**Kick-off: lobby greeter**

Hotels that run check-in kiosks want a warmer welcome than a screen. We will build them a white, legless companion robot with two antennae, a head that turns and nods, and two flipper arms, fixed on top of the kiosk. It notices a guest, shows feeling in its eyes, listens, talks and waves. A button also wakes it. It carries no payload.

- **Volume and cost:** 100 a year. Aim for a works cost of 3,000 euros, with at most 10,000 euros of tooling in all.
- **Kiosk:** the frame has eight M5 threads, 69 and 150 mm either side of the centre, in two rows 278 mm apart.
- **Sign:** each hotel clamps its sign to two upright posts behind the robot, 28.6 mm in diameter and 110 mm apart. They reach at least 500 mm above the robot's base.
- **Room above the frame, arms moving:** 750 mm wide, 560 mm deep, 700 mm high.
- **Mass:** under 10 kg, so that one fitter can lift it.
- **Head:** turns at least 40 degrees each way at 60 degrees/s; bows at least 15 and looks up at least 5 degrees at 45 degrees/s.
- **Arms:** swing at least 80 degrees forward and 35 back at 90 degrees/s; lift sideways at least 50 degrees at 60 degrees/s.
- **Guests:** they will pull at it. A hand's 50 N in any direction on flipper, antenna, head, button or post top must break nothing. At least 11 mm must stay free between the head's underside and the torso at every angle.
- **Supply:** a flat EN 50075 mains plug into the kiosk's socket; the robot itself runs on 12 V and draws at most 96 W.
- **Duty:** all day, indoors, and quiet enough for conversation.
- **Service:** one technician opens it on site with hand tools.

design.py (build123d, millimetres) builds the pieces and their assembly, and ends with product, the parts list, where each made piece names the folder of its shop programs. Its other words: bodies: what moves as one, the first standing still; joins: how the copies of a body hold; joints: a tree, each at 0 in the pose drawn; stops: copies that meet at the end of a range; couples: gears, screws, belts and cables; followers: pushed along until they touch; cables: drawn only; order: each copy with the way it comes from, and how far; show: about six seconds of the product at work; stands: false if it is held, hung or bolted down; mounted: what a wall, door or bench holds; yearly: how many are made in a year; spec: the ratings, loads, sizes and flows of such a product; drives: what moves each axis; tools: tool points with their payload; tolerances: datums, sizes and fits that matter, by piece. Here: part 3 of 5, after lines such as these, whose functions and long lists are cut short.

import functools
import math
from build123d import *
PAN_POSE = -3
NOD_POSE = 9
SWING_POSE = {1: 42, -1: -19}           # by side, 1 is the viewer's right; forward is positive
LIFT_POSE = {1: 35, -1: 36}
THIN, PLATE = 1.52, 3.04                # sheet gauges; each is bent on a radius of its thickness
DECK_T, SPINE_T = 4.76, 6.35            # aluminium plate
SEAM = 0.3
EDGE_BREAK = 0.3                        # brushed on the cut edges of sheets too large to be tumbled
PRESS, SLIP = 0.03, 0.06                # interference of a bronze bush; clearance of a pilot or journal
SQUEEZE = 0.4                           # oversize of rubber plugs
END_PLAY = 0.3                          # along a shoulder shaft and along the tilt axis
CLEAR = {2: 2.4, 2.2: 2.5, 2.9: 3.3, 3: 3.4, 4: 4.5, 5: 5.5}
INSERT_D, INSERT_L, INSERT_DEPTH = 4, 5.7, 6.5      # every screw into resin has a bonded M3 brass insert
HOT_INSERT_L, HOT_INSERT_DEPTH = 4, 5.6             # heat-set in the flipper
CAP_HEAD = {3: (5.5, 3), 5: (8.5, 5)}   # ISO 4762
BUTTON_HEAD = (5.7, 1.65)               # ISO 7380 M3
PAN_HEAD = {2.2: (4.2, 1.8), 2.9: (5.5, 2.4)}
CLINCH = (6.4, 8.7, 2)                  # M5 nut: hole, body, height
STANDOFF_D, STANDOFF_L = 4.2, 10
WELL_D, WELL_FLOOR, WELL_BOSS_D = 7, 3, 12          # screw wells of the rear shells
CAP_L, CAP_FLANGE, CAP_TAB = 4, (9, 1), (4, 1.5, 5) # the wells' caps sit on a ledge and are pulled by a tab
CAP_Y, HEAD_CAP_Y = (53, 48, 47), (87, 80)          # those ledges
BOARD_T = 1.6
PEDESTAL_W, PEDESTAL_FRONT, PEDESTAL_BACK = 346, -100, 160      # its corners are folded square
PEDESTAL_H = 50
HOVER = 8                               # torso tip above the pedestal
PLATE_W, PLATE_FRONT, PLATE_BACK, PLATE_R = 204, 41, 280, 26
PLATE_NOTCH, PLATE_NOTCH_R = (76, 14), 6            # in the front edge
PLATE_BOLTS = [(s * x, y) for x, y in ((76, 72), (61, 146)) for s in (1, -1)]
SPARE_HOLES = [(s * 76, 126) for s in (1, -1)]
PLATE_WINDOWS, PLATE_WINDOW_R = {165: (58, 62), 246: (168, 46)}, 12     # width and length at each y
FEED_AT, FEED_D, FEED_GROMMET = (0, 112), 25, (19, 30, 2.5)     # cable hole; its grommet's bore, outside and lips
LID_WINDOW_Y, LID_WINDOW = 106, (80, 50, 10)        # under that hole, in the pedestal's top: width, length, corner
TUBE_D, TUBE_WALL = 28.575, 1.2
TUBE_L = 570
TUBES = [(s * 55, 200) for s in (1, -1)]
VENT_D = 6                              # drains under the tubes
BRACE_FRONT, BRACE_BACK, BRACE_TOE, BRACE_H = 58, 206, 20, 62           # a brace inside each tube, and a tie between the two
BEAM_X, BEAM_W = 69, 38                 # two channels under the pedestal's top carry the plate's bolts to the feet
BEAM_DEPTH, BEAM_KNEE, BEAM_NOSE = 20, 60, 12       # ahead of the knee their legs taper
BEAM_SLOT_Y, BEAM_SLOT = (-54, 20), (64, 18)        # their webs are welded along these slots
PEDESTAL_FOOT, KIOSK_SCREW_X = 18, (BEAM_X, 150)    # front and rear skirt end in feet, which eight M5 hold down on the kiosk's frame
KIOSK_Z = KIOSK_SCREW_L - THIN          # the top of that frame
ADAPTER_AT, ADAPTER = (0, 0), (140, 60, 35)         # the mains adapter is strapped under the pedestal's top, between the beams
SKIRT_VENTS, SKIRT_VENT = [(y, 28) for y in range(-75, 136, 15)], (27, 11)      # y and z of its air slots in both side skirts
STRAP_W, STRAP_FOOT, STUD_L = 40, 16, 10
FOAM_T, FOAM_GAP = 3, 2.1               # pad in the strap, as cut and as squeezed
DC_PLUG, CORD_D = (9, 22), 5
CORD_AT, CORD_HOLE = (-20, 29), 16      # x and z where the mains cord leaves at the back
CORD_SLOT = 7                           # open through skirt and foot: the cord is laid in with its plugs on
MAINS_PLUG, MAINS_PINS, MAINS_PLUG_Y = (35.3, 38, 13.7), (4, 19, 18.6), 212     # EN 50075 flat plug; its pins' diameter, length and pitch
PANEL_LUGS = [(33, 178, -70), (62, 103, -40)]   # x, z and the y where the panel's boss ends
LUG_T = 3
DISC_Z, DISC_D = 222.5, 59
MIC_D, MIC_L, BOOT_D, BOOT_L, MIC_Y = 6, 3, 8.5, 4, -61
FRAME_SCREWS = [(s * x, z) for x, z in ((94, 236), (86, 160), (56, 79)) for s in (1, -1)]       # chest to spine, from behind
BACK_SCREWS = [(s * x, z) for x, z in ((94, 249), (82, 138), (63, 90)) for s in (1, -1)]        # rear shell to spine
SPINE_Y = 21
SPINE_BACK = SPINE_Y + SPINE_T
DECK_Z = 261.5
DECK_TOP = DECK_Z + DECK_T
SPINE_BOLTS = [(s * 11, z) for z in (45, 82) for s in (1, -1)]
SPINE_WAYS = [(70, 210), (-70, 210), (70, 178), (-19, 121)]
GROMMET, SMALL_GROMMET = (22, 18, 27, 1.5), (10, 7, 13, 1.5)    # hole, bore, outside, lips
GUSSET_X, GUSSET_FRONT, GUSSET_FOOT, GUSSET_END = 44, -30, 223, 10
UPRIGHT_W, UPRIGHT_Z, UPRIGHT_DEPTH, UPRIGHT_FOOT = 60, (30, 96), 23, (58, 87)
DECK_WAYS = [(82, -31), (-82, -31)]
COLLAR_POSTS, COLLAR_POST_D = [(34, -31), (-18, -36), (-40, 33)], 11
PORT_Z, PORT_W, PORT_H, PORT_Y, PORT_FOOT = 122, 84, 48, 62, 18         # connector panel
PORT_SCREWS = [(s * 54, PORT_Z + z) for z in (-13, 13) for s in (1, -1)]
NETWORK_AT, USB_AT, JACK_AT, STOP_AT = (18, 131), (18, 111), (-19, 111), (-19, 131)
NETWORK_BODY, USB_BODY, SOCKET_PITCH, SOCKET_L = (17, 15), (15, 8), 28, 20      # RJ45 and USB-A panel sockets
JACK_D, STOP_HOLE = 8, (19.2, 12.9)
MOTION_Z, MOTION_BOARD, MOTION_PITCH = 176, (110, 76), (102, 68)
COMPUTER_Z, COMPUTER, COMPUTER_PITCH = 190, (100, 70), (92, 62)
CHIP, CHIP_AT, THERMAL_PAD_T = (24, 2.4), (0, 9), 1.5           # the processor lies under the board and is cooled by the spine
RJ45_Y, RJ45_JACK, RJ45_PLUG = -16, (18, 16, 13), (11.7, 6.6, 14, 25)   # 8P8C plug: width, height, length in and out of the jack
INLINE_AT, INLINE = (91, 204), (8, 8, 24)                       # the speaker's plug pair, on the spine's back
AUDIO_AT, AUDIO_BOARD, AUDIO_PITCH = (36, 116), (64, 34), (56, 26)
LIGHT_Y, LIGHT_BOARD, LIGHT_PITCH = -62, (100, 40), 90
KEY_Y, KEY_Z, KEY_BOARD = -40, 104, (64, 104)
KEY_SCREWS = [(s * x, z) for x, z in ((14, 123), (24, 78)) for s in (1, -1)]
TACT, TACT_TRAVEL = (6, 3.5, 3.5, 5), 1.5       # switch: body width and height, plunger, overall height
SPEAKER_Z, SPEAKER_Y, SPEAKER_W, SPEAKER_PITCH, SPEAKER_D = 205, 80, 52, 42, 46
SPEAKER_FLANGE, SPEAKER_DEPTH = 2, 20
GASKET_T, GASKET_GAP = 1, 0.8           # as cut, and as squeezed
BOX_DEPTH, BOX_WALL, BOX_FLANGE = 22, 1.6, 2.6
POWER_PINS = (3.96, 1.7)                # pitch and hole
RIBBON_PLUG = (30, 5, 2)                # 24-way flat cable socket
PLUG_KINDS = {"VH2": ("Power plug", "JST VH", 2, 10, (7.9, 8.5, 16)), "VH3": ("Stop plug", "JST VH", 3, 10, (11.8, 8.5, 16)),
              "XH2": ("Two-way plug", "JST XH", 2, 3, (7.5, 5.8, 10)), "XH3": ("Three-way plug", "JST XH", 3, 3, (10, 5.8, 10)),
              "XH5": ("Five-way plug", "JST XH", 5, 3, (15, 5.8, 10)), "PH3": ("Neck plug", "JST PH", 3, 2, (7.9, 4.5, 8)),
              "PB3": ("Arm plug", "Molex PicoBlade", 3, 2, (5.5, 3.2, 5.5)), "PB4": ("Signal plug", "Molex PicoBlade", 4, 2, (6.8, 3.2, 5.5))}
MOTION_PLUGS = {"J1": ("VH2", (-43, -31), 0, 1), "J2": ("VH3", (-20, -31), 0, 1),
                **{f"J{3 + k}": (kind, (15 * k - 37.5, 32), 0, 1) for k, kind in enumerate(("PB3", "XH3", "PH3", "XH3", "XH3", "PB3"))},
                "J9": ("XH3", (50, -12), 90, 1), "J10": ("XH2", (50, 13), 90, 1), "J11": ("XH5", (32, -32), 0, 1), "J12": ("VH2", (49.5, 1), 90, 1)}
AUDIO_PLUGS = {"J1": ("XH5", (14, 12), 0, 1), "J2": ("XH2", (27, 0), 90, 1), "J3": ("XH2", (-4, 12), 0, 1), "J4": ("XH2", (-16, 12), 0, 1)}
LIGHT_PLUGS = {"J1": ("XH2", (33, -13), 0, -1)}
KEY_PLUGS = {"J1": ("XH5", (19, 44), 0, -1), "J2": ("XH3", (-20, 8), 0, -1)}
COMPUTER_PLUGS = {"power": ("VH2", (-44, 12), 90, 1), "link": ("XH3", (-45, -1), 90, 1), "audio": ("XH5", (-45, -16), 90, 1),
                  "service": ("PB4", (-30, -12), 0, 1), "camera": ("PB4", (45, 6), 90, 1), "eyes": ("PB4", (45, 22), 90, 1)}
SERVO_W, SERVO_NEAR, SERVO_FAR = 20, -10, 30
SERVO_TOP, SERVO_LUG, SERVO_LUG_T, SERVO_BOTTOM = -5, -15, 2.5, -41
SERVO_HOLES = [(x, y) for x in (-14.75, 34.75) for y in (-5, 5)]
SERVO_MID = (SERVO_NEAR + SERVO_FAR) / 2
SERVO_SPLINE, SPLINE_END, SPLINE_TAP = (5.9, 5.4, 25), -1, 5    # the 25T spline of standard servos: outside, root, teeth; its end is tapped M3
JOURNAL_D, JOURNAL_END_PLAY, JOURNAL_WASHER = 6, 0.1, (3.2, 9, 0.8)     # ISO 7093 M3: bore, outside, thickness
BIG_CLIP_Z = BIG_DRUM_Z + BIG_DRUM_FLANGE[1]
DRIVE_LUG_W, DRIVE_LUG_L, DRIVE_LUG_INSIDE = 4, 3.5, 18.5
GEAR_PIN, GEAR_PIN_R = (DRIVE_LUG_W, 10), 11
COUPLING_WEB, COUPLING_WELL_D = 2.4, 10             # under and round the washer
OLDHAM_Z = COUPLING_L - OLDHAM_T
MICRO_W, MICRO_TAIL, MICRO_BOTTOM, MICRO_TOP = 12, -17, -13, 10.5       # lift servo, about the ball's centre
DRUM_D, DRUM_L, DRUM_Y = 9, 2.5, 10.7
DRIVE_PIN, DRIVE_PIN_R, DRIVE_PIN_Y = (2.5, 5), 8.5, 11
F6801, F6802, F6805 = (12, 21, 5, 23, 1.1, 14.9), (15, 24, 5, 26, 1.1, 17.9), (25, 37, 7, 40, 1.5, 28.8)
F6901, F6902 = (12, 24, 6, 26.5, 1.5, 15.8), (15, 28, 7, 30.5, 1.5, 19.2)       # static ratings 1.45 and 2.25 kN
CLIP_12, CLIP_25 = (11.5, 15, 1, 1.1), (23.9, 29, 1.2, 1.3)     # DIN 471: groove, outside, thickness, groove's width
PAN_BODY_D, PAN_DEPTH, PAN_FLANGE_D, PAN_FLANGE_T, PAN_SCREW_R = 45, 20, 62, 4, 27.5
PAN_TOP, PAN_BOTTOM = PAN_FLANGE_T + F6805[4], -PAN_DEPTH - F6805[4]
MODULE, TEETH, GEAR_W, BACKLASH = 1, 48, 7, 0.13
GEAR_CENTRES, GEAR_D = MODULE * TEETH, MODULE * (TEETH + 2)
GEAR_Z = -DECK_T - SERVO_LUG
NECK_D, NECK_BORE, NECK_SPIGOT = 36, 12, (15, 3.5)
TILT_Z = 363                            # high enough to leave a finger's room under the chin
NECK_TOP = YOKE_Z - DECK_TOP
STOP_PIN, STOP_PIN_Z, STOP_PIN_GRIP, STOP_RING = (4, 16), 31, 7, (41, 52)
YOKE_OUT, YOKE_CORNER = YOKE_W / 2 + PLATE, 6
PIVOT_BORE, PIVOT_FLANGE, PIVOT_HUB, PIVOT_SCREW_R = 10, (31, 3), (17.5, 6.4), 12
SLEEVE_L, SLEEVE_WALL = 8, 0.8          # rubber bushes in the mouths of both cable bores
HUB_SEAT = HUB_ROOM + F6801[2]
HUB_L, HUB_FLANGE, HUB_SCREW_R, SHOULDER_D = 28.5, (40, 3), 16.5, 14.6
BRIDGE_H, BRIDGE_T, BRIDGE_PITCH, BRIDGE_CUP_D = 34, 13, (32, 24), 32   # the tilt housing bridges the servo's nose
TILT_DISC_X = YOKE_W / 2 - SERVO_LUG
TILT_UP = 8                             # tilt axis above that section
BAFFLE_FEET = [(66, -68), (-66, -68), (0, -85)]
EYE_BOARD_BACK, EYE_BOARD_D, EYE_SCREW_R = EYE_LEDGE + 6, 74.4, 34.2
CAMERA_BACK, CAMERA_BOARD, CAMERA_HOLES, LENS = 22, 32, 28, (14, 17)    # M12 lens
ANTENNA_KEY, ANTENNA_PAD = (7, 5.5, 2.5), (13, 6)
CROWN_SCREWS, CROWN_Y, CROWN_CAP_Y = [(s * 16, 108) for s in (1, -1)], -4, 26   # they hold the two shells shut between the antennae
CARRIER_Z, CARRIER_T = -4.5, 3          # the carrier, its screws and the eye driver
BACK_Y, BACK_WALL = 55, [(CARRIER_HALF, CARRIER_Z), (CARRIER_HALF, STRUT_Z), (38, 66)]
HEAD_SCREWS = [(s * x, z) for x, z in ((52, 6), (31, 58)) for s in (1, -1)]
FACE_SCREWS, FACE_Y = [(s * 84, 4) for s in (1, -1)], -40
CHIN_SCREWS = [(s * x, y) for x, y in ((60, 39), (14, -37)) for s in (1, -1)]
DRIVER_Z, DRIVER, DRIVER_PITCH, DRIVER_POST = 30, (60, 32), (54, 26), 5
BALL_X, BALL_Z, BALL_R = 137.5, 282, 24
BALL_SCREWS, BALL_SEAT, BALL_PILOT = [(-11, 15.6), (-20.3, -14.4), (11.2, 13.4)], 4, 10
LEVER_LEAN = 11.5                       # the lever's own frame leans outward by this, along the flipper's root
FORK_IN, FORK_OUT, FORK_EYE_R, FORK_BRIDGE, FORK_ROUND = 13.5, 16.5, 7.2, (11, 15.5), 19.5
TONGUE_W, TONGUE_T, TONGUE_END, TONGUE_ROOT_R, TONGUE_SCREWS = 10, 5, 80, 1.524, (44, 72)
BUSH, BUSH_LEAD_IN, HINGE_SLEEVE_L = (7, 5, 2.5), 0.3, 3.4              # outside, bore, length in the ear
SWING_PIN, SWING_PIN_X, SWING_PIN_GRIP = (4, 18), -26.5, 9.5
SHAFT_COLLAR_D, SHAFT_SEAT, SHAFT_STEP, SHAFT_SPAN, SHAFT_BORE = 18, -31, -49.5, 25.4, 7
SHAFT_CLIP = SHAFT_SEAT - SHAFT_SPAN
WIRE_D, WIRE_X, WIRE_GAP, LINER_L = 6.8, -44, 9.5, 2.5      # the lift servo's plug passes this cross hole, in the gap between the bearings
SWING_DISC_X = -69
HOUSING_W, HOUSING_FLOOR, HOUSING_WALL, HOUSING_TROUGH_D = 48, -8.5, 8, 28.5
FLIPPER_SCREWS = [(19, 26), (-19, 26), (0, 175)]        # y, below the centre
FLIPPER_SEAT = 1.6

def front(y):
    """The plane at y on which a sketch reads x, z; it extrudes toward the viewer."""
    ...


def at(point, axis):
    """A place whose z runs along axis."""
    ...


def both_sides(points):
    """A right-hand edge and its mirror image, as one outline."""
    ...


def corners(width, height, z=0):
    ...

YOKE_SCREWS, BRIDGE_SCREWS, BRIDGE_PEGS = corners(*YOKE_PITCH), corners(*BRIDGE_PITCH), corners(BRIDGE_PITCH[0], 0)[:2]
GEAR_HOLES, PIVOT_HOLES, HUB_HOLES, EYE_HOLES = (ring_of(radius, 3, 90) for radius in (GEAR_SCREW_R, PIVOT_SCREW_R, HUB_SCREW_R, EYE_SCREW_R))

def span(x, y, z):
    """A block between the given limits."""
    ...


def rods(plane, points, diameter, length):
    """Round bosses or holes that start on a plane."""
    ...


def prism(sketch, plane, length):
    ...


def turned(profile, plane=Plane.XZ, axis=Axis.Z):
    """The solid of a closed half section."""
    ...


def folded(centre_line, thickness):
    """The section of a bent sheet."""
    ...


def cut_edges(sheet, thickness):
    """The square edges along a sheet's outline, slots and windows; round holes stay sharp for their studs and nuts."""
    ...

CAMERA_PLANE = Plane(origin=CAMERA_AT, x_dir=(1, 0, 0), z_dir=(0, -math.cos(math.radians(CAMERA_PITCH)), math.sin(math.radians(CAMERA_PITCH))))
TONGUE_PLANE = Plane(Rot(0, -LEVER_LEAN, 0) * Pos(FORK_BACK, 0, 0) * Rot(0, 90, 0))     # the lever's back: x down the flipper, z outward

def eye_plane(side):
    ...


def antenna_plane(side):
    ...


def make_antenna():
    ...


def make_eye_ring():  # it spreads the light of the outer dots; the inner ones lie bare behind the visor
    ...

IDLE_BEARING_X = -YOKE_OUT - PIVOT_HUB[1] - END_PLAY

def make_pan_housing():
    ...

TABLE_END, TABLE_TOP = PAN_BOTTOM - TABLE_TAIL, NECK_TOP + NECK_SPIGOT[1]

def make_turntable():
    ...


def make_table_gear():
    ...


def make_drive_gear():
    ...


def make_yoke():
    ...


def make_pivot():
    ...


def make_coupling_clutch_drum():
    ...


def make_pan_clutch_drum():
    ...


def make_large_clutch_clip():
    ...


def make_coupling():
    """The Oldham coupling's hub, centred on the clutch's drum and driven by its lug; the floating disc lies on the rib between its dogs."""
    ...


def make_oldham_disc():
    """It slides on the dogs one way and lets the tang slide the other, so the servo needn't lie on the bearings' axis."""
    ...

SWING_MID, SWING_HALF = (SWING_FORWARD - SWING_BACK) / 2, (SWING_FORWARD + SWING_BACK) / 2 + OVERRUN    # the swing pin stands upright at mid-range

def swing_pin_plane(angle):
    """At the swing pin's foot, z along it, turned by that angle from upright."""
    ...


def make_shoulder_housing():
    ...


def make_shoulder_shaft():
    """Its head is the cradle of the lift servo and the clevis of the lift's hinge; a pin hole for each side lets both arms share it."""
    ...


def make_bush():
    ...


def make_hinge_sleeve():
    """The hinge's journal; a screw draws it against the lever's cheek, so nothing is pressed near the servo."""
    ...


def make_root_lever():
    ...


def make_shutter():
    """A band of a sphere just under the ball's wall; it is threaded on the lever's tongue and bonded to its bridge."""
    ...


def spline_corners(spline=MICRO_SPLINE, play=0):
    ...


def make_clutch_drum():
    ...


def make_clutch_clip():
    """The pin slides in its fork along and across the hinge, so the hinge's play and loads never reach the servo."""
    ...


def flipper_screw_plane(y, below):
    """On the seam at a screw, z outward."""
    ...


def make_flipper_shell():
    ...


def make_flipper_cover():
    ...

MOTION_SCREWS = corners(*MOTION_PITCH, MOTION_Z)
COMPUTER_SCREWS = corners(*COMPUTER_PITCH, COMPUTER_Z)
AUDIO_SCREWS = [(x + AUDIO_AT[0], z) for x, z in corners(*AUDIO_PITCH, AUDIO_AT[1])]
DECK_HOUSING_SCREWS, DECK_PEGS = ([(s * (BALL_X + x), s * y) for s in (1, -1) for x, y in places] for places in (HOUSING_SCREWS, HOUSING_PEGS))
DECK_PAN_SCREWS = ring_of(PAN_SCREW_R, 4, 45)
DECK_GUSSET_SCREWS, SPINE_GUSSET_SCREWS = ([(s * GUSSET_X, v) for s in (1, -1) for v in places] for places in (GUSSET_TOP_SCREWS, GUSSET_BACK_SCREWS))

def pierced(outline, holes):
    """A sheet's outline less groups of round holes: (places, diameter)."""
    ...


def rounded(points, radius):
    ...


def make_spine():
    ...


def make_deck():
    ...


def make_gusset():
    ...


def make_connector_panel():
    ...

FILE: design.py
# ================================================================ stand
def upright_leg():
    """One side of the upright beyond its bend, y and z."""
    root, back, floor = SPINE_BACK + 2 * PLATE, SPINE_BACK + UPRIGHT_DEPTH, PLATE - HOVER
    return [(root, UPRIGHT_Z[0]), (root + 4, UPRIGHT_Z[0]), (UPRIGHT_FOOT[0], floor), (UPRIGHT_FOOT[1], floor), (back, UPRIGHT_Z[0] + 14), (back, UPRIGHT_Z[1]), (root, UPRIGHT_Z[1])]


def make_upright():
    web, side, root = SPINE_BACK + PLATE / 2, (UPRIGHT_W - PLATE) / 2, SPINE_BACK + 2 * PLATE + 1
    with BuildPart() as part:
        add(prism(folded([(-side, root), (-side, web), (side, web), (side, root)], PLATE), Plane.XY.offset(UPRIGHT_Z[0]), UPRIGHT_Z[1] - UPRIGHT_Z[0]))
        with BuildSketch(Plane.YZ.offset(side), Plane.YZ.offset(-side)):
            Polygon(*upright_leg(), align=None)
        extrude(amount=PLATE / 2, both=True)
        add(rods(front(SPINE_BACK), SPINE_BOLTS, CLINCH[0], -PLATE), mode=Mode.SUBTRACT)
    return part.part


def plate_outline():
    with BuildSketch() as outline:
        add(rounded(both_sides([(PLATE_W / 2, PLATE_FRONT), (PLATE_W / 2, PLATE_BACK)]), PLATE_R))
        with Locations((0, PLATE_FRONT)):
            Rectangle(PLATE_NOTCH[0], 2 * PLATE_NOTCH[1], mode=Mode.SUBTRACT)
        fillet([v for v in outline.vertices() if abs(v.X) < PLATE_NOTCH[0] / 2 + 1], PLATE_NOTCH_R)
        for y, size in PLATE_WINDOWS.items():
            with Locations((0, y)):
                RectangleRounded(*size, PLATE_WINDOW_R, mode=Mode.SUBTRACT)
    return pierced(outline.sketch, [(PLATE_BOLTS + SPARE_HOLES, CLEAR[5]), ([FEED_AT], FEED_D), (TUBES, VENT_D)])


def make_mounting_plate():
    return prism(plate_outline(), Plane.XY, PLATE)


def make_rear_tube():
    with BuildPart() as part:
        with BuildSketch():
            Circle(TUBE_D / 2)
            Circle(TUBE_D / 2 - TUBE_WALL, mode=Mode.SUBTRACT)
        extrude(amount=TUBE_L)
    return part.part


BRACE_X = TUBES[0][0] - (TUBE_D + THIN) / 2


def brace_outline():
    """From a tube forward to the upright's feet: y, and z from the plate."""
    return rounded([(BRACE_BACK, BRACE_H), (TUBES[0][1] - TUBE_D / 2, BRACE_H), (BRACE_FRONT, BRACE_TOE), (BRACE_FRONT, 0), (BRACE_BACK, 0)], 1)


def make_tube_brace():
    return prism(brace_outline(), Plane.XY, THIN)


def tie_outline():
    return rounded(both_sides([(BRACE_X - THIN / 2, z) for z in (0, BRACE_H)]), 3)


def make_tube_tie():
    return prism(tie_outline(), Plane.XY, THIN)


ADAPTER_Z = PEDESTAL_H - THIN - ADAPTER[2]
STRAP_SPAN, STRAP_DROP = ADAPTER[1] + 1, ADAPTER[2] + FOAM_GAP      # inside
STRAP_HOLES = corners(STRAP_W / 2, STRAP_SPAN + 2 * THIN + STRAP_FOOT + 3)
STUDS = [(across + ADAPTER_AT[0], along + ADAPTER_AT[1]) for along, across in STRAP_HOLES]
END_STUDS = [(ADAPTER_AT[0] + ADAPTER[1] / 3, ADAPTER_AT[1] + s * (ADAPTER[0] / 2 + 2)) for s in (1, -1)]      # the adapter lies between them; all studs go in before the coat
PEDESTAL_HOLES = [(PLATE_BOLTS, CLEAR[5]), (STUDS + END_STUDS, 3)]
KIOSK_SCREWS = [(s * x, y) for y in (PEDESTAL_FRONT - PEDESTAL_FOOT / 2, PEDESTAL_BACK + PEDESTAL_FOOT / 2) for x in KIOSK_SCREW_X for s in (1, -1)]
PEDESTAL_RELIEF = 2 * THIN + 1
BEAM_ENDS = (PEDESTAL_FRONT + PEDESTAL_RELIEF, PEDESTAL_BACK - PEDESTAL_RELIEF)


def beam_leg():
    """One side of a beam beyond its bend: y, and z from the web's back. Its ends butt on the skirts."""
    fore, aft, root = PEDESTAL_FRONT + THIN + SEAM, PEDESTAL_BACK - THIN - SEAM, -2 * THIN
    return [(BEAM_ENDS[0], root), (fore, root - THIN), (fore, -BEAM_NOSE), (BEAM_KNEE, -BEAM_DEPTH), (aft, -BEAM_DEPTH), (aft, root - THIN), (BEAM_ENDS[1], root)]


def beam_cutouts():
    """Slots, and holes for the nuts of either side, so that both beams are one piece."""
    with BuildSketch() as openings:
        with Locations(*[(x - math.copysign(BEAM_X, x), y) for x, y in PLATE_BOLTS]):
            Circle(CLINCH[0] / 2)
        with Locations(*[(0, y) for y in BEAM_SLOT_Y]):
            SlotOverall(*BEAM_SLOT, rotation=90)
    return openings.sketch


def make_lid_beam():
    side, root = (BEAM_W - THIN) / 2, -2 * THIN - 1
    with BuildPart() as part:
        add(prism(folded([(-side, root), (-side, -THIN / 2), (side, -THIN / 2), (side, root)], THIN), front(BEAM_ENDS[1]), BEAM_ENDS[1] - BEAM_ENDS[0]))
        with BuildSketch(Plane.YZ.offset(side), Plane.YZ.offset(-side)):
            Polygon(*beam_leg(), align=None)
        extrude(amount=THIN / 2, both=True)
        add(prism(beam_cutouts(), Plane.XY, -THIN), mode=Mode.SUBTRACT)
        chamfer(cut_edges(part.part, THIN), EDGE_BREAK)
    return part.part


def make_pedestal():
    x, top = PEDESTAL_W / 2, PEDESTAL_H - THIN / 2
    along, across = PEDESTAL_BACK - PEDESTAL_FRONT - 2 * PEDESTAL_RELIEF, PEDESTAL_W - 2 * PEDESTAL_RELIEF
    side, fore, aft, foot = x - THIN / 2, PEDESTAL_FRONT + THIN / 2, PEDESTAL_BACK - THIN / 2, KIOSK_Z + THIN / 2
    hat = [(PEDESTAL_FRONT - PEDESTAL_FOOT, foot), (fore, foot), (fore, top), (aft, top), (aft, foot), (PEDESTAL_BACK + PEDESTAL_FOOT, foot)]
    with BuildPart() as part:
        add(prism(folded([(-side, KIOSK_Z), (-side, top), (side, top), (side, KIOSK_Z)], THIN), front(PEDESTAL_BACK - PEDESTAL_RELIEF), along))
        add(prism(folded(hat, THIN), Plane.YZ.offset(-across / 2), across))
        add([rods(Plane.XY.offset(PEDESTAL_H), places, d, -THIN) for places, d in PEDESTAL_HOLES], mode=Mode.SUBTRACT)
        add(rods(front(PEDESTAL_BACK), [CORD_AT], CORD_HOLE, THIN), mode=Mode.SUBTRACT)
        add(span((CORD_AT[0] - CORD_SLOT / 2, CORD_AT[0] + CORD_SLOT / 2), (aft - THIN, PEDESTAL_BACK + PEDESTAL_FOOT), (0, CORD_AT[1])), mode=Mode.SUBTRACT)
        with BuildSketch(Plane.XY.offset(PEDESTAL_H)):
            with Locations((0, LID_WINDOW_Y)):
                RectangleRounded(*LID_WINDOW)
        extrude(amount=-THIN, mode=Mode.SUBTRACT)
        with BuildSketch(Plane.YZ):
            with Locations(*SKIRT_VENTS):
                SlotOverall(*SKIRT_VENT, rotation=90)
        extrude(amount=x, both=True, mode=Mode.SUBTRACT)
        add(rods(Plane.XY.offset(KIOSK_Z), KIOSK_SCREWS, CLEAR[5], THIN), mode=Mode.SUBTRACT)
        chamfer(cut_edges(part.part, THIN), EDGE_BREAK)
    return part.part


def make_adapter_strap():
    foot, floor, leg = -THIN / 2, -STRAP_DROP - THIN / 2, (STRAP_SPAN + THIN) / 2
    toe = STRAP_SPAN / 2 + THIN + STRAP_FOOT
    with BuildPart() as part:
        add(prism(folded([(-toe, foot), (-leg, foot), (-leg, floor), (leg, floor), (leg, foot), (toe, foot)], THIN), Plane.YZ.offset(-STRAP_W / 2), STRAP_W))
        add(rods(Plane.XY, STRAP_HOLES, CLEAR[3], -THIN), mode=Mode.SUBTRACT)
    return part.part


# ================================================================ circuit boards, bare
def board(size, holes, diameter=3.2):
    with BuildSketch() as outline:
        RectangleRounded(*size, 3)
    return prism(pierced(outline.sketch, [(holes, diameter)]), Plane.XY, BOARD_T)


def make_motion_board():
    with BuildPart() as part:
        add(board(MOTION_BOARD, corners(*MOTION_PITCH)))
        for kind, place, turn, _ in MOTION_PLUGS.values():
            _, series, ways, *_ = PLUG_KINDS[kind]
            if series == "JST VH":
                with Locations(Pos(*place) * Rot(0, 0, turn)), GridLocations(POWER_PINS[0], 0, ways, 1):
                    Hole(POWER_PINS[1] / 2)
    return part.part


def make_audio_board():
    return board(AUDIO_BOARD, corners(*AUDIO_PITCH))


def make_light_board():
    return board(LIGHT_BOARD, [(s * LIGHT_PITCH / 2, 0) for s in (1, -1)])


def make_button_board():
    return board(KEY_BOARD, [(x, z - KEY_Z) for x, z in KEY_SCREWS])


def make_eye_board():
    with BuildSketch() as outline:
        Circle(EYE_BOARD_D / 2)
    return prism(pierced(outline.sketch, [(EYE_HOLES, CLEAR[2])]), Plane.XY, BOARD_T)


# ================================================================ bought parts
def stepped(steps, bore=0):
    """A round part from (diameter, from z, to z) steps."""
    edge = [p for d, a, b in steps for p in ((d / 2, a), (d / 2, b))]
    return turned([(bore / 2, steps[0][1]), *edge, (bore / 2, steps[-1][2])])


def key_socket(top, across, depth):
    with BuildSketch() as hexagon:
        RegularPolygon(across / 2, 6, major_radius=False)
    return prism(hexagon.sketch, Plane.XY.offset(top), -depth)


@functools.cache
def cap_screw(d, length):
    head_d, head_h = CAP_HEAD[d]
    with BuildPart() as part:
        add(turned([(0, -length), (0.38 * d, -length), (d / 2, 0.12 * d - length), (d / 2, 0), (head_d / 2, 0), (head_d / 2, 0.9 * head_h), (0.45 * head_d, head_h), (0, head_h)]))
        add(key_socket(head_h, {3: 2.5, 5: 4}[d], 0.55 * head_h), mode=Mode.SUBTRACT)
    return part.part


@functools.cache
def button_screw(length):
    head_d, head_h = BUTTON_HEAD
    with BuildPart() as part:
        add(turned([(0, -length), (1.15, -length), (1.5, 0.35 - length), (1.5, 0), (head_d / 2, 0), (head_d / 2, 0.25), (2.6, 0.65), (1.2, head_h), (0, head_h)]))
        add(key_socket(head_h, 2, 1), mode=Mode.SUBTRACT)
    return part.part


@functools.cache
def tapping_screw(d, length):
    head_d, head_h = PAN_HEAD[d]
    with BuildPart() as part:
        add(turned([(0, -length), (0.1 * d, -length), (d / 2, 0.8 * d - length), (d / 2, 0), (head_d / 2, 0), (head_d / 2, 0.58 * head_h), (0.33 * head_d, head_h), (0, head_h)]))
        with BuildSketch(Plane.XY.offset(head_h)):
            Rectangle(d, 0.2 * d)
            Rectangle(0.2 * d, d)
        extrude(amount=-head_h / 2, mode=Mode.SUBTRACT)
    return part.part


@functools.cache
def set_screw(length):
    with BuildPart() as part:
        add(turned([(0, -length), (1.15, -length), (1.5, 0.35 - length), (1.5, 0), (0, 0)]))
        add(key_socket(0, 1.5, 2), mode=Mode.SUBTRACT)
    return part.part


def hex_nut(d, across, height):
    with BuildPart() as part:
        add(key_socket(height, across, height))
        Hole(d / 2)
    return part.part


def dowel(d, length):
    return turned([(0, 0), (0.4 * d, 0), (d / 2, 0.1 * d), (d / 2, length - 0.1 * d), (0.4 * d, length), (0, length)])


def bearing_rings(size):
    """Inner and outer ring of a flanged bearing; the flange's outer face is z = 0, the bearing lies below."""
    bore, outside, width, flange, flange_t, inner = size
    r, c = bore / 2, 0.3
    return (turned([(r, c - width), (r + c, -width), (inner / 2, -width), (inner / 2, 0), (r + c, 0), (r, -c)]),
            stepped([(outside, -width, -flange_t), (flange, -flange_t, 0)], inner + 0.5))


def circlip(size):
    groove, outside, thickness, _ = size
    with BuildPart() as part:
        add(stepped([(outside, 0, thickness)], groove))
        add(span((0, outside), (-1, 1), (0, thickness)), mode=Mode.SUBTRACT)
    return part.part


def grommet(size, grip):
    hole, bore, outside, lip = size
    return stepped([(outside, -lip, 0), (hole, 0, grip), (outside, grip, grip + lip)], bore)


def sleeve(bore, length=SLEEVE_L):
    return stepped([(bore + SQUEEZE, -length, 0), (bore + 2, 0, 1)], bore - 2 * SLEEVE_WALL)


def make_screw_cap():
    with BuildPart() as part:
        add(stepped([(WELL_D + SQUEEZE, -CAP_L, 0), (CAP_FLANGE[0], 0, CAP_FLANGE[1])]))
        Box(*CAP_TAB, align=(Align.CENTER, Align.CENTER, Align.MIN))
    return part.part


def make_servo_case():
    with BuildPart() as part:
        with BuildSketch(Plane.XY.offset(SERVO_BOTTOM)):
            with Locations((SERVO_MID, 0)):
                RectangleRounded(SERVO_FAR - SERVO_NEAR, SERVO_W, 1.5)
        extrude(amount=SERVO_TOP - SERVO_BOTTOM)
        with BuildSketch(Plane.XY.offset(SERVO_LUG)):
            with Locations((SERVO_MID, 0)):
                RectangleRounded(56, SERVO_W - 2, 2)
            with Locations(*SERVO_HOLES):
                Circle(CLEAR[3] / 2, mode=Mode.SUBTRACT)
        extrude(amount=-SERVO_LUG_T)
        add(rods(Plane.XY.offset(SERVO_TOP), [(0, 0)], 6.1, -6), mode=Mode.SUBTRACT)
    return part.part


def make_servo_output():
    with BuildPart() as part:
        add(stepped([(6, SERVO_TOP - 5.9, SERVO_TOP + 0.1)]))
        with BuildSketch(Plane.XY.offset(SERVO_TOP)):
            Polygon(*spline_corners(SERVO_SPLINE), align=None)
        extrude(amount=SPLINE_END - SERVO_TOP)
        add(rods(Plane.XY.offset(SPLINE_END), [(0, 0)], 3, -SPLINE_TAP), mode=Mode.SUBTRACT)
    return part.part


def make_micro_case():
    with BuildPart() as part:
        with BuildSketch(front(MICRO_TOP)):
            with Locations(((MICRO_TAIL + MICRO_W / 2) / 2, 0)):
                RectangleRounded(MICRO_W / 2 - MICRO_TAIL, MICRO_W, 1)
        extrude(amount=MICRO_TOP - MICRO_BOTTOM)
        add(rods(front(MICRO_TOP), [(0, 0)], 4.1, 4), mode=Mode.SUBTRACT)
    return part.part


def make_micro_output():
    with BuildPart() as part:
        add(rods(front(DRUM_Y), [(0, 0)], 4, DRUM_Y - MICRO_TOP + 3.9))
        with BuildSketch(front(DRUM_Y)):
            Polygon(*spline_corners(play=SLIP), align=None)
        extrude(amount=-DRUM_L)
    return part.part


RJ45_MOUTH = Plane((COMPUTER[0] / 2, RJ45_Y, BOARD_T + RJ45_PLUG[1] / 2 + 2), x_dir=(0, 1, 0), z_dir=(1, 0, 0))      # on the computer; z outward


def make_computer():
    width, height, depth, _ = RJ45_PLUG
    with BuildPart() as part:
        add(board(COMPUTER, corners(*COMPUTER_PITCH)))
        with Locations(CHIP_AT):
            Box(CHIP[0], CHIP[0], CHIP[1], align=(Align.CENTER, Align.CENTER, Align.MAX))
        for (x, y), size in (((COMPUTER[0] / 2 - RJ45_JACK[0] / 2, RJ45_Y), RJ45_JACK), ((8, -18), (14, 11, 1.2)), ((-22, 18), (11, 14, 1.2))):
            with Locations((x, y, BOARD_T)):
                Box(*size, align=(Align.CENTER, Align.CENTER, Align.MIN))
        with BuildPart(mode=Mode.SUBTRACT):     # the jack's mouth, and the catch behind it
            add(span((-width / 2 - 0.1, width / 2 + 0.1), (-height / 2 - 0.1, height / 2 + 0.1), (-depth, 0)).moved(RJ45_MOUTH.location))
            add(span((-3.2, 3.2), (0, height / 2 + 2), (-depth, -2)).moved(RJ45_MOUTH.location))
    return part.part


def make_network_plug():
    width, height, depth, boot = RJ45_PLUG
    with BuildPart() as part:
        add(span((-width / 2, width / 2), (-height / 2, height / 2), (-depth, 8)))
        add(span((-width / 2 - 0.5, width / 2 + 0.5), (-height / 2 - 1, height / 2 + 1), (8, boot - 8)))
        add(rods(Plane.XY, [(0, 0)], 6, boot))
        add(span((-3, 3), (height / 2 - 1.8, height), (3 - depth, 6)), mode=Mode.SUBTRACT)
        with BuildSketch(Plane.ZY):     # its latch
            Polygon((3 - depth, height / 2 - 0.8), (5, height / 2 - 0.8), (5, height / 2), (-2, height / 2), (-2, height / 2 + 0.7), (3 - depth, height / 2), align=None)
        extrude(amount=2.8, both=True)
    return part.part


def make_inline_plug():
    width, height, length = INLINE
    with BuildPart() as part:
        Box(width, length / 2, 1, align=(Align.CENTER, Align.CENTER, Align.MIN))
        add(span((1 - width / 2, width / 2 - 1), (-length / 2, length / 2), (1, height - 1)))
        add(span((-1.5, 1.5), (-2, length / 3), (1, height)))
    return part.part


def make_camera():
    with BuildPart() as part:
        add(board((CAMERA_BOARD, CAMERA_BOARD), corners(CAMERA_HOLES, CAMERA_HOLES), CLEAR[2]))
        add(stepped([(LENS[0] + 2, BOARD_T, BOARD_T + 7), (12, BOARD_T + 7, BOARD_T + 12), (LENS[0], BOARD_T + 12, BOARD_T + LENS[1])]))
        add(rods(Plane.XY.offset(BOARD_T + LENS[1]), [(0, 0)], 7, -0.8), mode=Mode.SUBTRACT)
        Box(9, 5, 4, align=(Align.CENTER, Align.CENTER, Align.MAX))
    return part.part


def make_eye_driver():
    with BuildPart() as part:
        add(board(DRIVER, corners(*DRIVER_PITCH), CLEAR[2]))
        for place, size in (((-14.5, 8), (28, 5, 3)), ((14.5, 8), (28, 5, 3)), ((-12, -4), (7, 7, 1)), ((12, -4), (7, 7, 1)), ((-26, 0), (8, 10, 5))):
            with Locations((*place, BOARD_T)):
                Box(*size, align=(Align.CENTER, Align.CENTER, Align.MIN))
    return part.part


def make_speaker():
    with BuildPart() as part:
        with BuildSketch():
            RectangleRounded(SPEAKER_W, SPEAKER_W, 5)
            with Locations(*corners(SPEAKER_PITCH, SPEAKER_PITCH)):
                Circle(CLEAR[3] / 2, mode=Mode.SUBTRACT)
        extrude(amount=SPEAKER_FLANGE)
        add(turned([(0, SPEAKER_FLANGE), (SPEAKER_D / 2 - 1, SPEAKER_FLANGE), (15, 11), (15, SPEAKER_DEPTH), (0, SPEAKER_DEPTH)]))
        add(turned([(0, 0), (SPEAKER_D / 2 - 2, 0), (7, 7), (0, 5)]), mode=Mode.SUBTRACT)
    return part.part


def panel_socket(body):
    """Its ears lie against the panel at z = 0, its mouth is flush with the panel's face."""
    with BuildPart() as part:
        with BuildSketch():
            SlotOverall(SOCKET_PITCH + 8, 8)
            with GridLocations(SOCKET_PITCH, 0, 2, 1):
                Circle(1.5, mode=Mode.SUBTRACT)
        extrude(amount=-6)
        Box(body[0] + 2, body[1] + 2, SOCKET_L, align=(Align.CENTER, Align.CENTER, Align.MAX))
        Box(body[0] - SEAM, body[1] - SEAM, THIN, align=(Align.CENTER, Align.CENTER, Align.MIN))
        with Locations((0, 0, THIN)):
            Box(body[0] - 3, body[1] - 3, 12, align=(Align.CENTER, Align.CENTER, Align.MAX), mode=Mode.SUBTRACT)
    return part.part


def make_jack():
    with BuildPart() as part:
        add(stepped([(6.5, -13, -8), (JACK_D, -8, 0), (10, 0, 2)]))
        add(stepped([(5.5, -7, 2)], 2.5), mode=Mode.SUBTRACT)
    return part.part


def make_dc_plug():
    with BuildPart() as part:
        add(stepped([(5.5, -9, 0), (DC_PLUG[0], 0, DC_PLUG[1] - 6), (6, DC_PLUG[1] - 6, DC_PLUG[1])]))
        add(rods(Plane.XY, [(0, 0)], 2.5, -9), mode=Mode.SUBTRACT)
    return part.part


def make_adapter():
    with BuildPart() as part:
        Box(*ADAPTER, align=(Align.CENTER, Align.CENTER, Align.MIN))
        fillet(part.edges().filter_by(Axis.X), 5)
    return part.part


def make_mains_plug():
    width, length, height = MAINS_PLUG
    pin_d, pin_l, pitch = MAINS_PINS
    with BuildPart() as part:
        with BuildSketch(front(0)):
            Polygon(*both_sides([((width - height) / 2, 0), (width / 2, height / 2), ((width - height) / 2, height)]), align=None)
        extrude(amount=-length)
        add(rods(front(length), [(s * pitch / 2, height / 2) for s in (1, -1)], pin_d, -pin_l))
    return part.part


def make_stop_switch():
    with BuildPart() as part:
        add(span((-9.5, 9.5), (-6.35, 6.35), (-11, 0)))
        add([span(sorted((7.8 * s, 9.5 * s)), (-6.35, 6.35), (-9, -1)) for s in (1, -1)], mode=Mode.SUBTRACT)
        add(span((-10.5, 10.5), (-7.5, 7.5), (0, 2)))
        add(span((-3.9, 3.9), (-2.4, 2.4), (-17, -11)))
        with BuildSketch(front(5)):
            Polygon((-8, 2), (8, 2), (8, 5), (0, 3), (-8, 3), align=None)
        extrude(amount=10)
        with BuildSketch(front(3)):     # its two latches
            for s in (1, -1):
                Polygon(*[(8.7 * s, -9), (9.5 * s, -9), (9.5 * s, -5), (10.1 * s, -THIN), (8.7 * s, -THIN)][::s], align=None)
        extrude(amount=6)
    return part.part


def make_tact_body():
    with BuildPart() as part:
        Box(TACT[0], TACT[0], TACT[1], align=(Align.CENTER, Align.CENTER, Align.MIN))
        add(rods(Plane.XY.offset(TACT[1]), [(0, 0)], TACT[2] + 0.1, -2.5), mode=Mode.SUBTRACT)
    return part.part


def make_tact_plunger():
    return stepped([(TACT[2], TACT[1] - 2.5 + TACT_TRAVEL, TACT[3])])


def make_boot():
    with BuildPart() as part:
        add(stepped([(BOOT_D + SQUEEZE, 0, BOOT_L)], 2))
        add(rods(Plane.XY, [(0, 0)], MIC_D - SQUEEZE, MIC_L), mode=Mode.SUBTRACT)
    return part.part


@functools.cache
def plug(kind):
    """A keyed plug in its header."""
    length, width, height = PLUG_KINDS[kind][-1]
    with BuildPart() as part:
        Box(length, width, 0.7 * height, align=(Align.CENTER, Align.CENTER, Align.MIN))
        Box(length - width / 4, 0.75 * width, height, align=(Align.CENTER, Align.CENTER, Align.MIN))
        add(span((-1, 1), (0, width / 2), (0, height)))
    return part.part


# ================================================================ where things stand
SIDES, NAME = (1, -1), {1: "right", -1: "left"}
UP, DOWN, BACK, FORE = (0, 0, 1), (0, 0, -1), (0, 1, 0), (0, -1, 0)
BODY = Pos(0, 0, PEDESTAL_H + HOVER)
ON_DECK = BODY * Pos(0, 0, DECK_TOP)
TABLE = ON_DECK * Rot(0, 0, PAN_POSE)
PAN_SERVO = ON_DECK * Pos(0, GEAR_CENTRES, GEAR_Z)
DRIVE_GEAR = PAN_SERVO * Rot(0, 0, 180 / TEETH - PAN_POSE)
YOKE = TABLE * Pos(0, 0, TILT_Z - DECK_TOP)
HEAD = YOKE * Rot(NOD_POSE, 0, 0) * Pos(0, 0, -TILT_UP)
TILT_SERVO = YOKE * Plane((TILT_DISC_X, 0, 0), x_dir=UP, z_dir=(1, 0, 0)).location
HUB = HEAD * Pos(0, 0, TILT_UP) * Plane.YZ.offset(TILT_DISC_X).location
PIVOT = YOKE * Plane((-YOKE_OUT, 0, 0), x_dir=FORE, z_dir=(-1, 0, 0)).location
TILT_BEARING = YOKE * Plane.YZ.offset(IDLE_BEARING_X).location
HUB_BEARING = YOKE * Plane.YZ.offset(TILT_DISC_X + HUB_SEAT).location
PAN_BEARINGS = [ON_DECK * Pos(0, 0, PAN_TOP), ON_DECK * at((0, 0, PAN_BOTTOM), DOWN)]
EYE = {s: HEAD * eye_plane(s).location for s in SIDES}
EYE_BOARD = {s: EYE[s] * Pos(0, 0, -EYE_BOARD_BACK - BOARD_T) for s in SIDES}
ANTENNA_ROOT = {s: HEAD * antenna_plane(s).offset(0.3).location for s in SIDES}
CAMERA = HEAD * CAMERA_PLANE.offset(-CAMERA_BACK - BOARD_T).location
EYE_DRIVER = HEAD * front(BACK_Y - CARRIER_T - DRIVER_POST).location * Pos(0, DRIVER_Z)
HOUSING = {s: BODY * Pos(s * BALL_X, 0, BALL_Z) * Rot(0, 0, 90 - 90 * s) for s in SIDES}
SHOULDER = {s: HOUSING[s] * Rot(-s * SWING_POSE[s], 0, 0) for s in SIDES}
ARM = {s: SHOULDER[s] * Rot(0, -LIFT_POSE[s], 0) for s in SIDES}
LEVER = {s: ARM[s] * Rot(0, -LEVER_LEAN, 0) for s in SIDES}
SWING_SERVO = {s: HOUSING[s] * Plane.YZ.offset(SWING_DISC_X).location for s in SIDES}
COUPLING = {s: SHOULDER[s] * Plane.YZ.offset(SWING_DISC_X).location for s in SIDES}
# The large clutches, in the order of their copies: place, and the height of the journal's end.
BIG_CLUTCHES = {**{f"{NAME[s]} swing": (COUPLING[s], COUPLING_WEB + JOURNAL_END_PLAY) for s in SIDES},
                "tilt": (HUB, COUPLING_WEB + JOURNAL_END_PLAY), "pan": (DRIVE_GEAR, GEAR_W + JOURNAL_END_PLAY)}
SWING_PIN_AT = {s: SHOULDER[s] * swing_pin_plane(s * SWING_MID).location for s in SIDES}
TONGUE = {s: ARM[s] * TONGUE_PLANE.location for s in SIDES}
CLUTCH = {s: LEVER[s] * Plane((0, DRUM_Y, 0), x_dir=(1, 0, 0), z_dir=BACK).location for s in SIDES}
SHOULDER_BEARINGS = [HOUSING[s] * at((SHAFT_SEAT, 0, 0), (1, 0, 0)) for s in SIDES]
SWING_BEARINGS = [HOUSING[s] * at((SHAFT_CLIP + END_PLAY, 0, 0), (-1, 0, 0)) for s in SIDES]
facing = lambda y, x=0, z=0: BODY * front(y).location * Pos(x, z)                               # looks at the viewer
backing = lambda y, x=0, z=0: BODY * Plane((x, y, z), x_dir=(-1, 0, 0), z_dir=BACK).location    # looks away
BOARDS_Y = SPINE_BACK - STANDOFF_L
MOTION, AUDIO = facing(BOARDS_Y, 0, MOTION_Z), facing(BOARDS_Y, *AUDIO_AT)
LIGHT, KEYS = facing(LIGHT_Y + BOARD_T, 0, DISC_Z), facing(KEY_Y + BOARD_T, 0, KEY_Z)
PC = backing(SPINE_Y + STANDOFF_L, 0, COMPUTER_Z)
SPEAKER = facing(SPEAKER_Y - GASKET_GAP, 0, SPEAKER_Z)

BOARD_PLUGS = {"motion": (MOTION, MOTION_PLUGS), "audio": (AUDIO, AUDIO_PLUGS), "light": (LIGHT, LIGHT_PLUGS), "keys": (KEYS, KEY_PLUGS), "computer": (PC, COMPUTER_PLUGS)}
PLUGS = {(name, ref): (kind, place * Pos(*spot, BOARD_T * (face > 0)) * Rot(0, 0, turn) * Rot(90 - 90 * face, 0, 0))
         for name, (place, plugs) in BOARD_PLUGS.items() for ref, (kind, spot, turn, face) in plugs.items()}
RIBBON_AT = (0, -20)
NETWORK_PLUG, INLINE_PLUG = PC * RJ45_MOUTH.location, backing(SPINE_BACK, *INLINE_AT)
ON_PLATE, STRAP = Pos(0, 0, PEDESTAL_H + PLATE), Pos(*ADAPTER_AT, PEDESTAL_H - THIN) * Rot(0, 0, 90)


def over(place, points, z=0, flip=False):
    """Places at points of a frame, at height z; flipped, they look down."""
    return [place * Pos(*p, z) * Rot(180 * flip, 0, 0) for p in points]


def behind(y, points):
    """Places on the torso at x and z that look away from the viewer."""
    return [backing(y, x, z) for x, z in points]


def on_washer(axis):
    """The place of a large clutch's screw."""
    place, top = BIG_CLUTCHES[axis]
    return [place * Pos(0, 0, top + JOURNAL_WASHER[2])]


def plugs_of(kind):
    return [place for k, place in PLUGS.values() if k == kind]


# Screws into resin by what they hold: length, the shell that has their inserts, the inserts' mouths, and what lies between mouth and head.
INTO_RESIN = {
    "chest": (12, "Front shell-1", behind(SPINE_Y, FRAME_SCREWS[:4]), SPINE_T),
    "hem": (12, "Chest panel-1", behind(SPINE_Y, FRAME_SCREWS[4:]), SPINE_T),
    "panel": (8, "Chest panel-1", [backing(y, s * x, z) for x, z, y in PANEL_LUGS for s in SIDES], LUG_T),
    "keys": (6, "Chest panel-1", behind(KEY_Y, KEY_SCREWS), BOARD_T),
    "light": (6, "Front shell-1", behind(LIGHT_Y, [(s * LIGHT_PITCH / 2, DISC_Z) for s in SIDES]), BOARD_T),
    "speaker": (10, "Rear shell-1", over(facing(SPEAKER_Y), corners(SPEAKER_PITCH, SPEAKER_PITCH, SPEAKER_Z)), GASKET_GAP + SPEAKER_FLANGE + BOX_FLANGE),
    "collar": (10, "Collar-1", over(ON_DECK, COLLAR_POSTS, 0, True), DECK_T),
    "chin": (8, "Chin bowl-1", over(HEAD, CHIN_SCREWS, CARRIER_Z - CARRIER_T), CARRIER_T),
    "face": (8, "Face shell-1", over(HEAD * front(FACE_Y).location, FACE_SCREWS, 0, True), LUG_T),
    "crown": (8, "Face shell-1", over(HEAD * front(CROWN_Y).location, CROWN_SCREWS, 0, True), WELL_FLOOR),
}
# Fasteners by their job: piece and places.
FASTENERS = {
    "pedestal nuts": ("M5 clinch nut", over(Location(), PLATE_BOLTS, PEDESTAL_H - 2 * THIN, True)),
    "upright nuts": ("M5 clinch nut", behind(SPINE_BACK + PLATE, SPINE_BOLTS)),
    "plate": ("M5x10 screw", over(ON_PLATE, PLATE_BOLTS)),
    "spine": ("M5x12 screw", over(facing(SPINE_Y), SPINE_BOLTS)),
    "kiosk": ("Kiosk screw", over(Location(), KIOSK_SCREWS, KIOSK_Z + THIN)),
    "front standoffs": ("Standoff", over(facing(SPINE_BACK), MOTION_SCREWS + AUDIO_SCREWS)),
    "rear standoffs": ("Standoff", behind(SPINE_Y, COMPUTER_SCREWS)),
    "boards": ("M3x6 screw", over(facing(BOARDS_Y - BOARD_T), MOTION_SCREWS + AUDIO_SCREWS)),
    "computer": ("M3x6 screw", over(PC, corners(*COMPUTER_PITCH), BOARD_T)),
    "ports": ("M3x6 screw", behind(SPINE_BACK + THIN, PORT_SCREWS)),
    "sockets": ("M3x6 screw", behind(PORT_Y + THIN, [(x + s * SOCKET_PITCH / 2, z) for x, z in (NETWORK_AT, USB_AT) for s in SIDES])),
    "gusset tops": ("M3x12 screw", over(ON_DECK, DECK_GUSSET_SCREWS)),
    "gusset backs": ("M3x12 screw", behind(SPINE_BACK, SPINE_GUSSET_SCREWS)),
    "pan housing": ("M3x8 screw", over(ON_DECK, DECK_PAN_SCREWS, PAN_FLANGE_T)),
    "pan servo": ("M3x8 screw", over(PAN_SERVO, SERVO_HOLES, SERVO_LUG - SERVO_LUG_T, True)),
    "drive gear": ("M3x12 screw", on_washer("pan")),
    "table gear": ("M3x12 screw", over(TABLE, GEAR_HOLES, GEAR_Z, True)),
    "yoke": ("M3x10 screw", over(TABLE, YOKE_SCREWS, NECK_TOP + PLATE)),
    "tilt servo": ("M3x6 screw", over(TILT_SERVO, SERVO_HOLES, SERVO_LUG - SERVO_LUG_T, True)),
    "pivot": ("M3x6 screw", over(PIVOT, PIVOT_HOLES, PIVOT_FLANGE[1])),
    "tilt housing": ("M3x16 screw", over(YOKE * Plane.YZ.location, BRIDGE_SCREWS, YOKE_OUT + BRIDGE_T)),
    "tilt coupling": ("Coupling screw", on_washer("tilt")),
    "hub": ("Case screw", over(HUB, HUB_HOLES, HUB_L + HUB_FLANGE[1])),
    "baffle": ("Case screw", over(HEAD, BAFFLE_FEET, CARRIER_Z - CARRIER_T, True)),
    "back of head": ("Case screw", over(HEAD * front(BACK_Y + WELL_FLOOR).location, HEAD_SCREWS, 0, True)),
    "camera": ("Small screw", over(CAMERA, corners(CAMERA_HOLES, CAMERA_HOLES), 0, True)),
    "eye driver": ("Small screw", over(EYE_DRIVER, corners(*DRIVER_PITCH), BOARD_T)),
    "housings": ("M3x12 screw", over(BODY, DECK_HOUSING_SCREWS, BALL_Z + HOUSING_FLOOR)),
    **{f"{NAME[s]} {job}": fasteners for s in SIDES for job, fasteners in {
        "eye": ("Small screw", over(EYE_BOARD[s], EYE_HOLES, 0, True)),
        "antenna": ("Case screw", [ANTENNA_ROOT[s] * at((0, 0, -ANTENNA_PAD[1]), DOWN)]),
        "swing servo": ("M3x8 screw", over(SWING_SERVO[s], SERVO_HOLES, SERVO_LUG - SERVO_LUG_T, True)),
        "coupling": ("Coupling screw", on_washer(f"{NAME[s]} swing")),
        "hinge": ("Hinge screw", [ARM[s] * at((0, t * (FORK_OUT + HINGE_SLEEVE_L), 0), (0, t, 0)) for t in SIDES]),
        "ball": ("Ball screw", [SHOULDER[s] * at((x, s * BALL_SEAT, z), (0, s, 0)) for x, z in BALL_SCREWS]),
        "tongue": ("Tongue screw", over(TONGUE[s], [(x, 0) for x in TONGUE_SCREWS], 0, True)),
        "tongue inserts": ("Flipper insert", over(TONGUE[s], [(x, 0) for x in TONGUE_SCREWS], TONGUE_T, True)),
        "cover": ("Small screw", [ARM[s] * flipper_screw_plane(*q).location * at((0, 0, -FLIPPER_SEAT), DOWN) for q in FLIPPER_SCREWS])}.items()},
    **{job: (f"M3x{length} screw", [p * Pos(0, 0, grip) for p in mouths]) for job, (length, _, mouths, grip) in INTO_RESIN.items()},
    **{f"{job} inserts": ("Shell insert", mouths) for job, (_, _, mouths, _) in INTO_RESIN.items()},
    "back": ("M3x8 screw", behind(SPINE_BACK + WELL_FLOOR, BACK_SCREWS)),
    "back caps": ("Screw cap", [backing(CAP_Y[k // 2], x, z) for k, (x, z) in enumerate(BACK_SCREWS)]),
    "head caps": ("Screw cap", [HEAD * at((x, (*HEAD_CAP_Y, CROWN_CAP_Y)[k // 2], z), BACK) for k, (x, z) in enumerate(HEAD_SCREWS + CROWN_SCREWS)]),
}


def places_of(piece):
    return [place for name, places in FASTENERS.values() if name == piece for place in places]


if __name__ == "__main__":
    servo_case, servo_output, micro_case, micro_output = make_servo_case(), make_servo_output(), make_micro_case(), make_micro_output()
    pan_rings, tilt_rings, small_rings = bearing_rings(F6805), bearing_rings(F6802), bearing_rings(F6801)
    shoulder_rings, swing_rings = bearing_rings(F6902), bearing_rings(F6901)
    beam, brace, oldham_disc, shutter = make_lid_beam(), make_tube_brace(), make_oldham_disc(), make_shutter()
    clutch_drum, clutch_clip, drive_pin = make_clutch_drum(), make_clutch_clip(), dowel(*DRIVE_PIN)
    coupling_drum, big_clip, clutch_washer = make_coupling_clutch_drum(), make_large_clutch_clip(), stepped([(JOURNAL_WASHER[1], 0, JOURNAL_WASHER[2])], JOURNAL_WASHER[0])
    tube, antenna, eye_ring, eye_board, gusset = make_rear_tube(), make_antenna(), make_eye_ring(), make_eye_board(), make_gusset()
    housing, shaft, coupling, bush, lever = make_shoulder_housing(), make_shoulder_shaft(), make_coupling(), make_bush(), make_root_lever()
    flipper_shell, flipper_cover, boot, hinge_sleeve, screw_cap = make_flipper_shell(), make_flipper_cover(), make_boot(), make_hinge_sleeve(), make_screw_cap()
    standoff, swing_pin, shaft_clip, liner = stepped([(STANDOFF_D, 0, STANDOFF_L)], 3), dowel(*SWING_PIN), circlip(CLIP_12), sleeve(WIRE_D, LINER_L)
    clinch_nut, stud, strap_nut = stepped([(CLINCH[0], -0.9, 0), (CLINCH[1], 0, CLINCH[2])], 5), stepped([(3, 0, STUD_L)]), hex_nut(3, 5.5, 2.4)
    shell_insert, flipper_insert = (stepped([(INSERT_D, -length, 0)], 3) for length in (INSERT_L, HOT_INSERT_L))
    tube_cap = stepped([(TUBE_D - 2 * TUBE_WALL + SQUEEZE, -12, 0), (TUBE_D, 0, 3)])
    microphone, ribbon_plug = stepped([(MIC_D, 0, MIC_L)]), span(*[(-v / 2, v / 2) for v in RIBBON_PLUG[:2]], (0, RIBBON_PLUG[2]))
    big_grommet, small_grommet = grommet(GROMMET, SPINE_T), grommet(SMALL_GROMMET, DECK_T)
    assembly = Compound(children=[
        Location() * make_pedestal(),  # Pedestal-1
        *[Pos(s * BEAM_X, 0, PEDESTAL_H - THIN) * beam for s in SIDES],  # Lid beam
        Pos(0, 0, PEDESTAL_H) * make_mounting_plate(),  # Mounting plate-1
        BODY * make_upright(),  # Upright-1
        *[ON_PLATE * Plane.YZ.offset(s * BRACE_X - THIN / 2).location * brace for s in SIDES],  # Tube brace
        ON_PLATE * front(TUBES[0][1] + THIN / 2).location * make_tube_tie(),  # Tube tie-1
        STRAP * Pos(0, 0, -ADAPTER[2]) * make_adapter(),  # Mains adapter-1
        STRAP * make_adapter_strap(),  # Adapter strap-1
        STRAP * span((-STRAP_W / 2, STRAP_W / 2), (5 - ADAPTER[1] / 2, ADAPTER[1] / 2 - 5), (-STRAP_DROP, FOAM_T - STRAP_DROP)),  # Strap pad-1
        *[p * stud for p in over(Location(), STUDS + END_STUDS, PEDESTAL_H, True)],  # Strap stud
        *[p * strap_nut for p in over(STRAP, STRAP_HOLES, -THIN, True)],  # Strap nut
        Pos(*FEED_AT, PEDESTAL_H) * grommet((FEED_D, *FEED_GROMMET), PLATE),  # Feed grommet-1
        at((CORD_AT[0], PEDESTAL_BACK, CORD_AT[1]), FORE) * stepped([(CORD_HOLE + 4, -3, 0), (CORD_HOLE, 0, THIN), (CORD_HOLE + 1.5, THIN, 8)], CORD_D - SQUEEZE),  # Cord strain relief-1
        Pos(CORD_AT[0], MAINS_PLUG_Y, KIOSK_Z) * make_mains_plug(),  # Mains plug-1
        *[p * tube for p in over(ON_PLATE, TUBES)],  # Rear tube
        *[p * tube_cap for p in over(ON_PLATE, TUBES, TUBE_L)],  # Tube cap
        BODY * make_spine(),  # Spine-1
        BODY * Pos(0, 0, DECK_Z) * make_deck(),  # Neck deck-1
        *[BODY * Plane.YZ.offset(s * GUSSET_X - SPINE_T / 2).location * gusset for s in SIDES],  # Gusset
        *[p * big_grommet for p in behind(SPINE_Y, SPINE_WAYS)],  # Spine grommet
        *[p * small_grommet for p in over(BODY, DECK_WAYS, DECK_Z)],  # Deck grommet

        MOTION * make_motion_board(),  # Motion board-1
        AUDIO * make_audio_board(),  # Audio board-1
        LIGHT * make_light_board(),  # Light board-1
        KEYS * make_button_board(),  # Button board-1
        *[p * plug("VH2") for p in plugs_of("VH2")],  # Power plug
        *[p * plug("VH3") for p in plugs_of("VH3")],  # Stop plug
        *[p * plug("XH2") for p in plugs_of("XH2")],  # Two-way plug
        *[p * plug("XH3") for p in plugs_of("XH3")],  # Three-way plug
        *[p * plug("XH5") for p in plugs_of("XH5")],  # Five-way plug
        *[p * plug("PH3") for p in plugs_of("PH3")],  # Neck plug
        *[p * plug("PB3") for p in plugs_of("PB3")],  # Arm plug
        *[p * plug("PB4") for p in plugs_of("PB4")],  # Signal plug
        NETWORK_PLUG * make_network_plug(),  # Network plug-1
        INLINE_PLUG * make_inline_plug(),  # Speaker plug-1
        PC * make_computer(),  # Computer-1
        PC * Pos(*CHIP_AT, SPINE_T - STANDOFF_L) * span(*[(-CHIP[0] / 2, CHIP[0] / 2)] * 2, (0, THERMAL_PAD_T)),  # Thermal pad-1
        BODY * make_connector_panel(),  # Connector panel-1
        backing(PORT_Y, *NETWORK_AT) * panel_socket(NETWORK_BODY),  # Network socket-1
        backing(PORT_Y, *USB_AT) * panel_socket(USB_BODY),  # USB socket-1
        backing(PORT_Y + THIN, *JACK_AT) * make_jack(),  # DC jack-1
        backing(PORT_Y + THIN + 2, *JACK_AT) * make_dc_plug(),  # DC plug-1
        facing(PORT_Y, *JACK_AT) * hex_nut(JACK_D, 11, 2),  # Jack nut-1
        backing(PORT_Y + THIN, *STOP_AT) * make_stop_switch(),  # Stop switch-1

        ON_DECK * make_pan_housing(),  # Pan housing-1
        *[p * pan_rings[0] for p in PAN_BEARINGS],  # Pan bearing inner
        *[p * pan_rings[1] for p in PAN_BEARINGS],  # Pan bearing outer
        TABLE * make_turntable(),  # Turntable-1
        TABLE * Pos(0, 0, GEAR_Z) * make_table_gear(),  # Table gear-1
        TABLE * at((0, 0, PAN_BOTTOM), DOWN) * circlip(CLIP_25),  # Pan circlip-1
        TABLE * at((0, STOP_PIN_GRIP - NECK_D / 2, STOP_PIN_Z), FORE) * dowel(*STOP_PIN),  # Stop pin-1
        DRIVE_GEAR * make_drive_gear(),  # Drive gear-1
        DRIVE_GEAR * Pos(GEAR_PIN_R, 0, -DRIVE_LUG_L) * dowel(*GEAR_PIN),  # Gear pin-1
        *[p * servo_case for p in (PAN_SERVO, TILT_SERVO, *SWING_SERVO.values())],  # Servo case
        *[p * servo_output for p in (DRIVE_GEAR, HUB, *COUPLING.values())],  # Servo output
        DRIVE_GEAR * make_pan_clutch_drum(),  # Pan clutch drum-1
        *[p * coupling_drum for p in (*COUPLING.values(), HUB)],  # Coupling clutch drum
        *[p * Pos(0, 0, BIG_CLIP_Z) * big_clip for p, _ in BIG_CLUTCHES.values()],  # Large clutch clip
        *[p * Pos(0, 0, top) * clutch_washer for p, top in BIG_CLUTCHES.values()],  # Clutch washer
        *[p * coupling for p in (*COUPLING.values(), HUB)],  # Coupling
        *[p * Pos(0, 0, OLDHAM_Z) * oldham_disc for p in (*COUPLING.values(), HUB)],  # Oldham disc
        YOKE * make_yoke(),  # Yoke-1
        PIVOT * make_pivot(),  # Hollow pivot-1
        *[TABLE * at((0, 0, z), out) * sleeve(NECK_BORE) for z, out in ((TABLE_TOP, UP), (TABLE_END, DOWN))],  # Neck sleeve
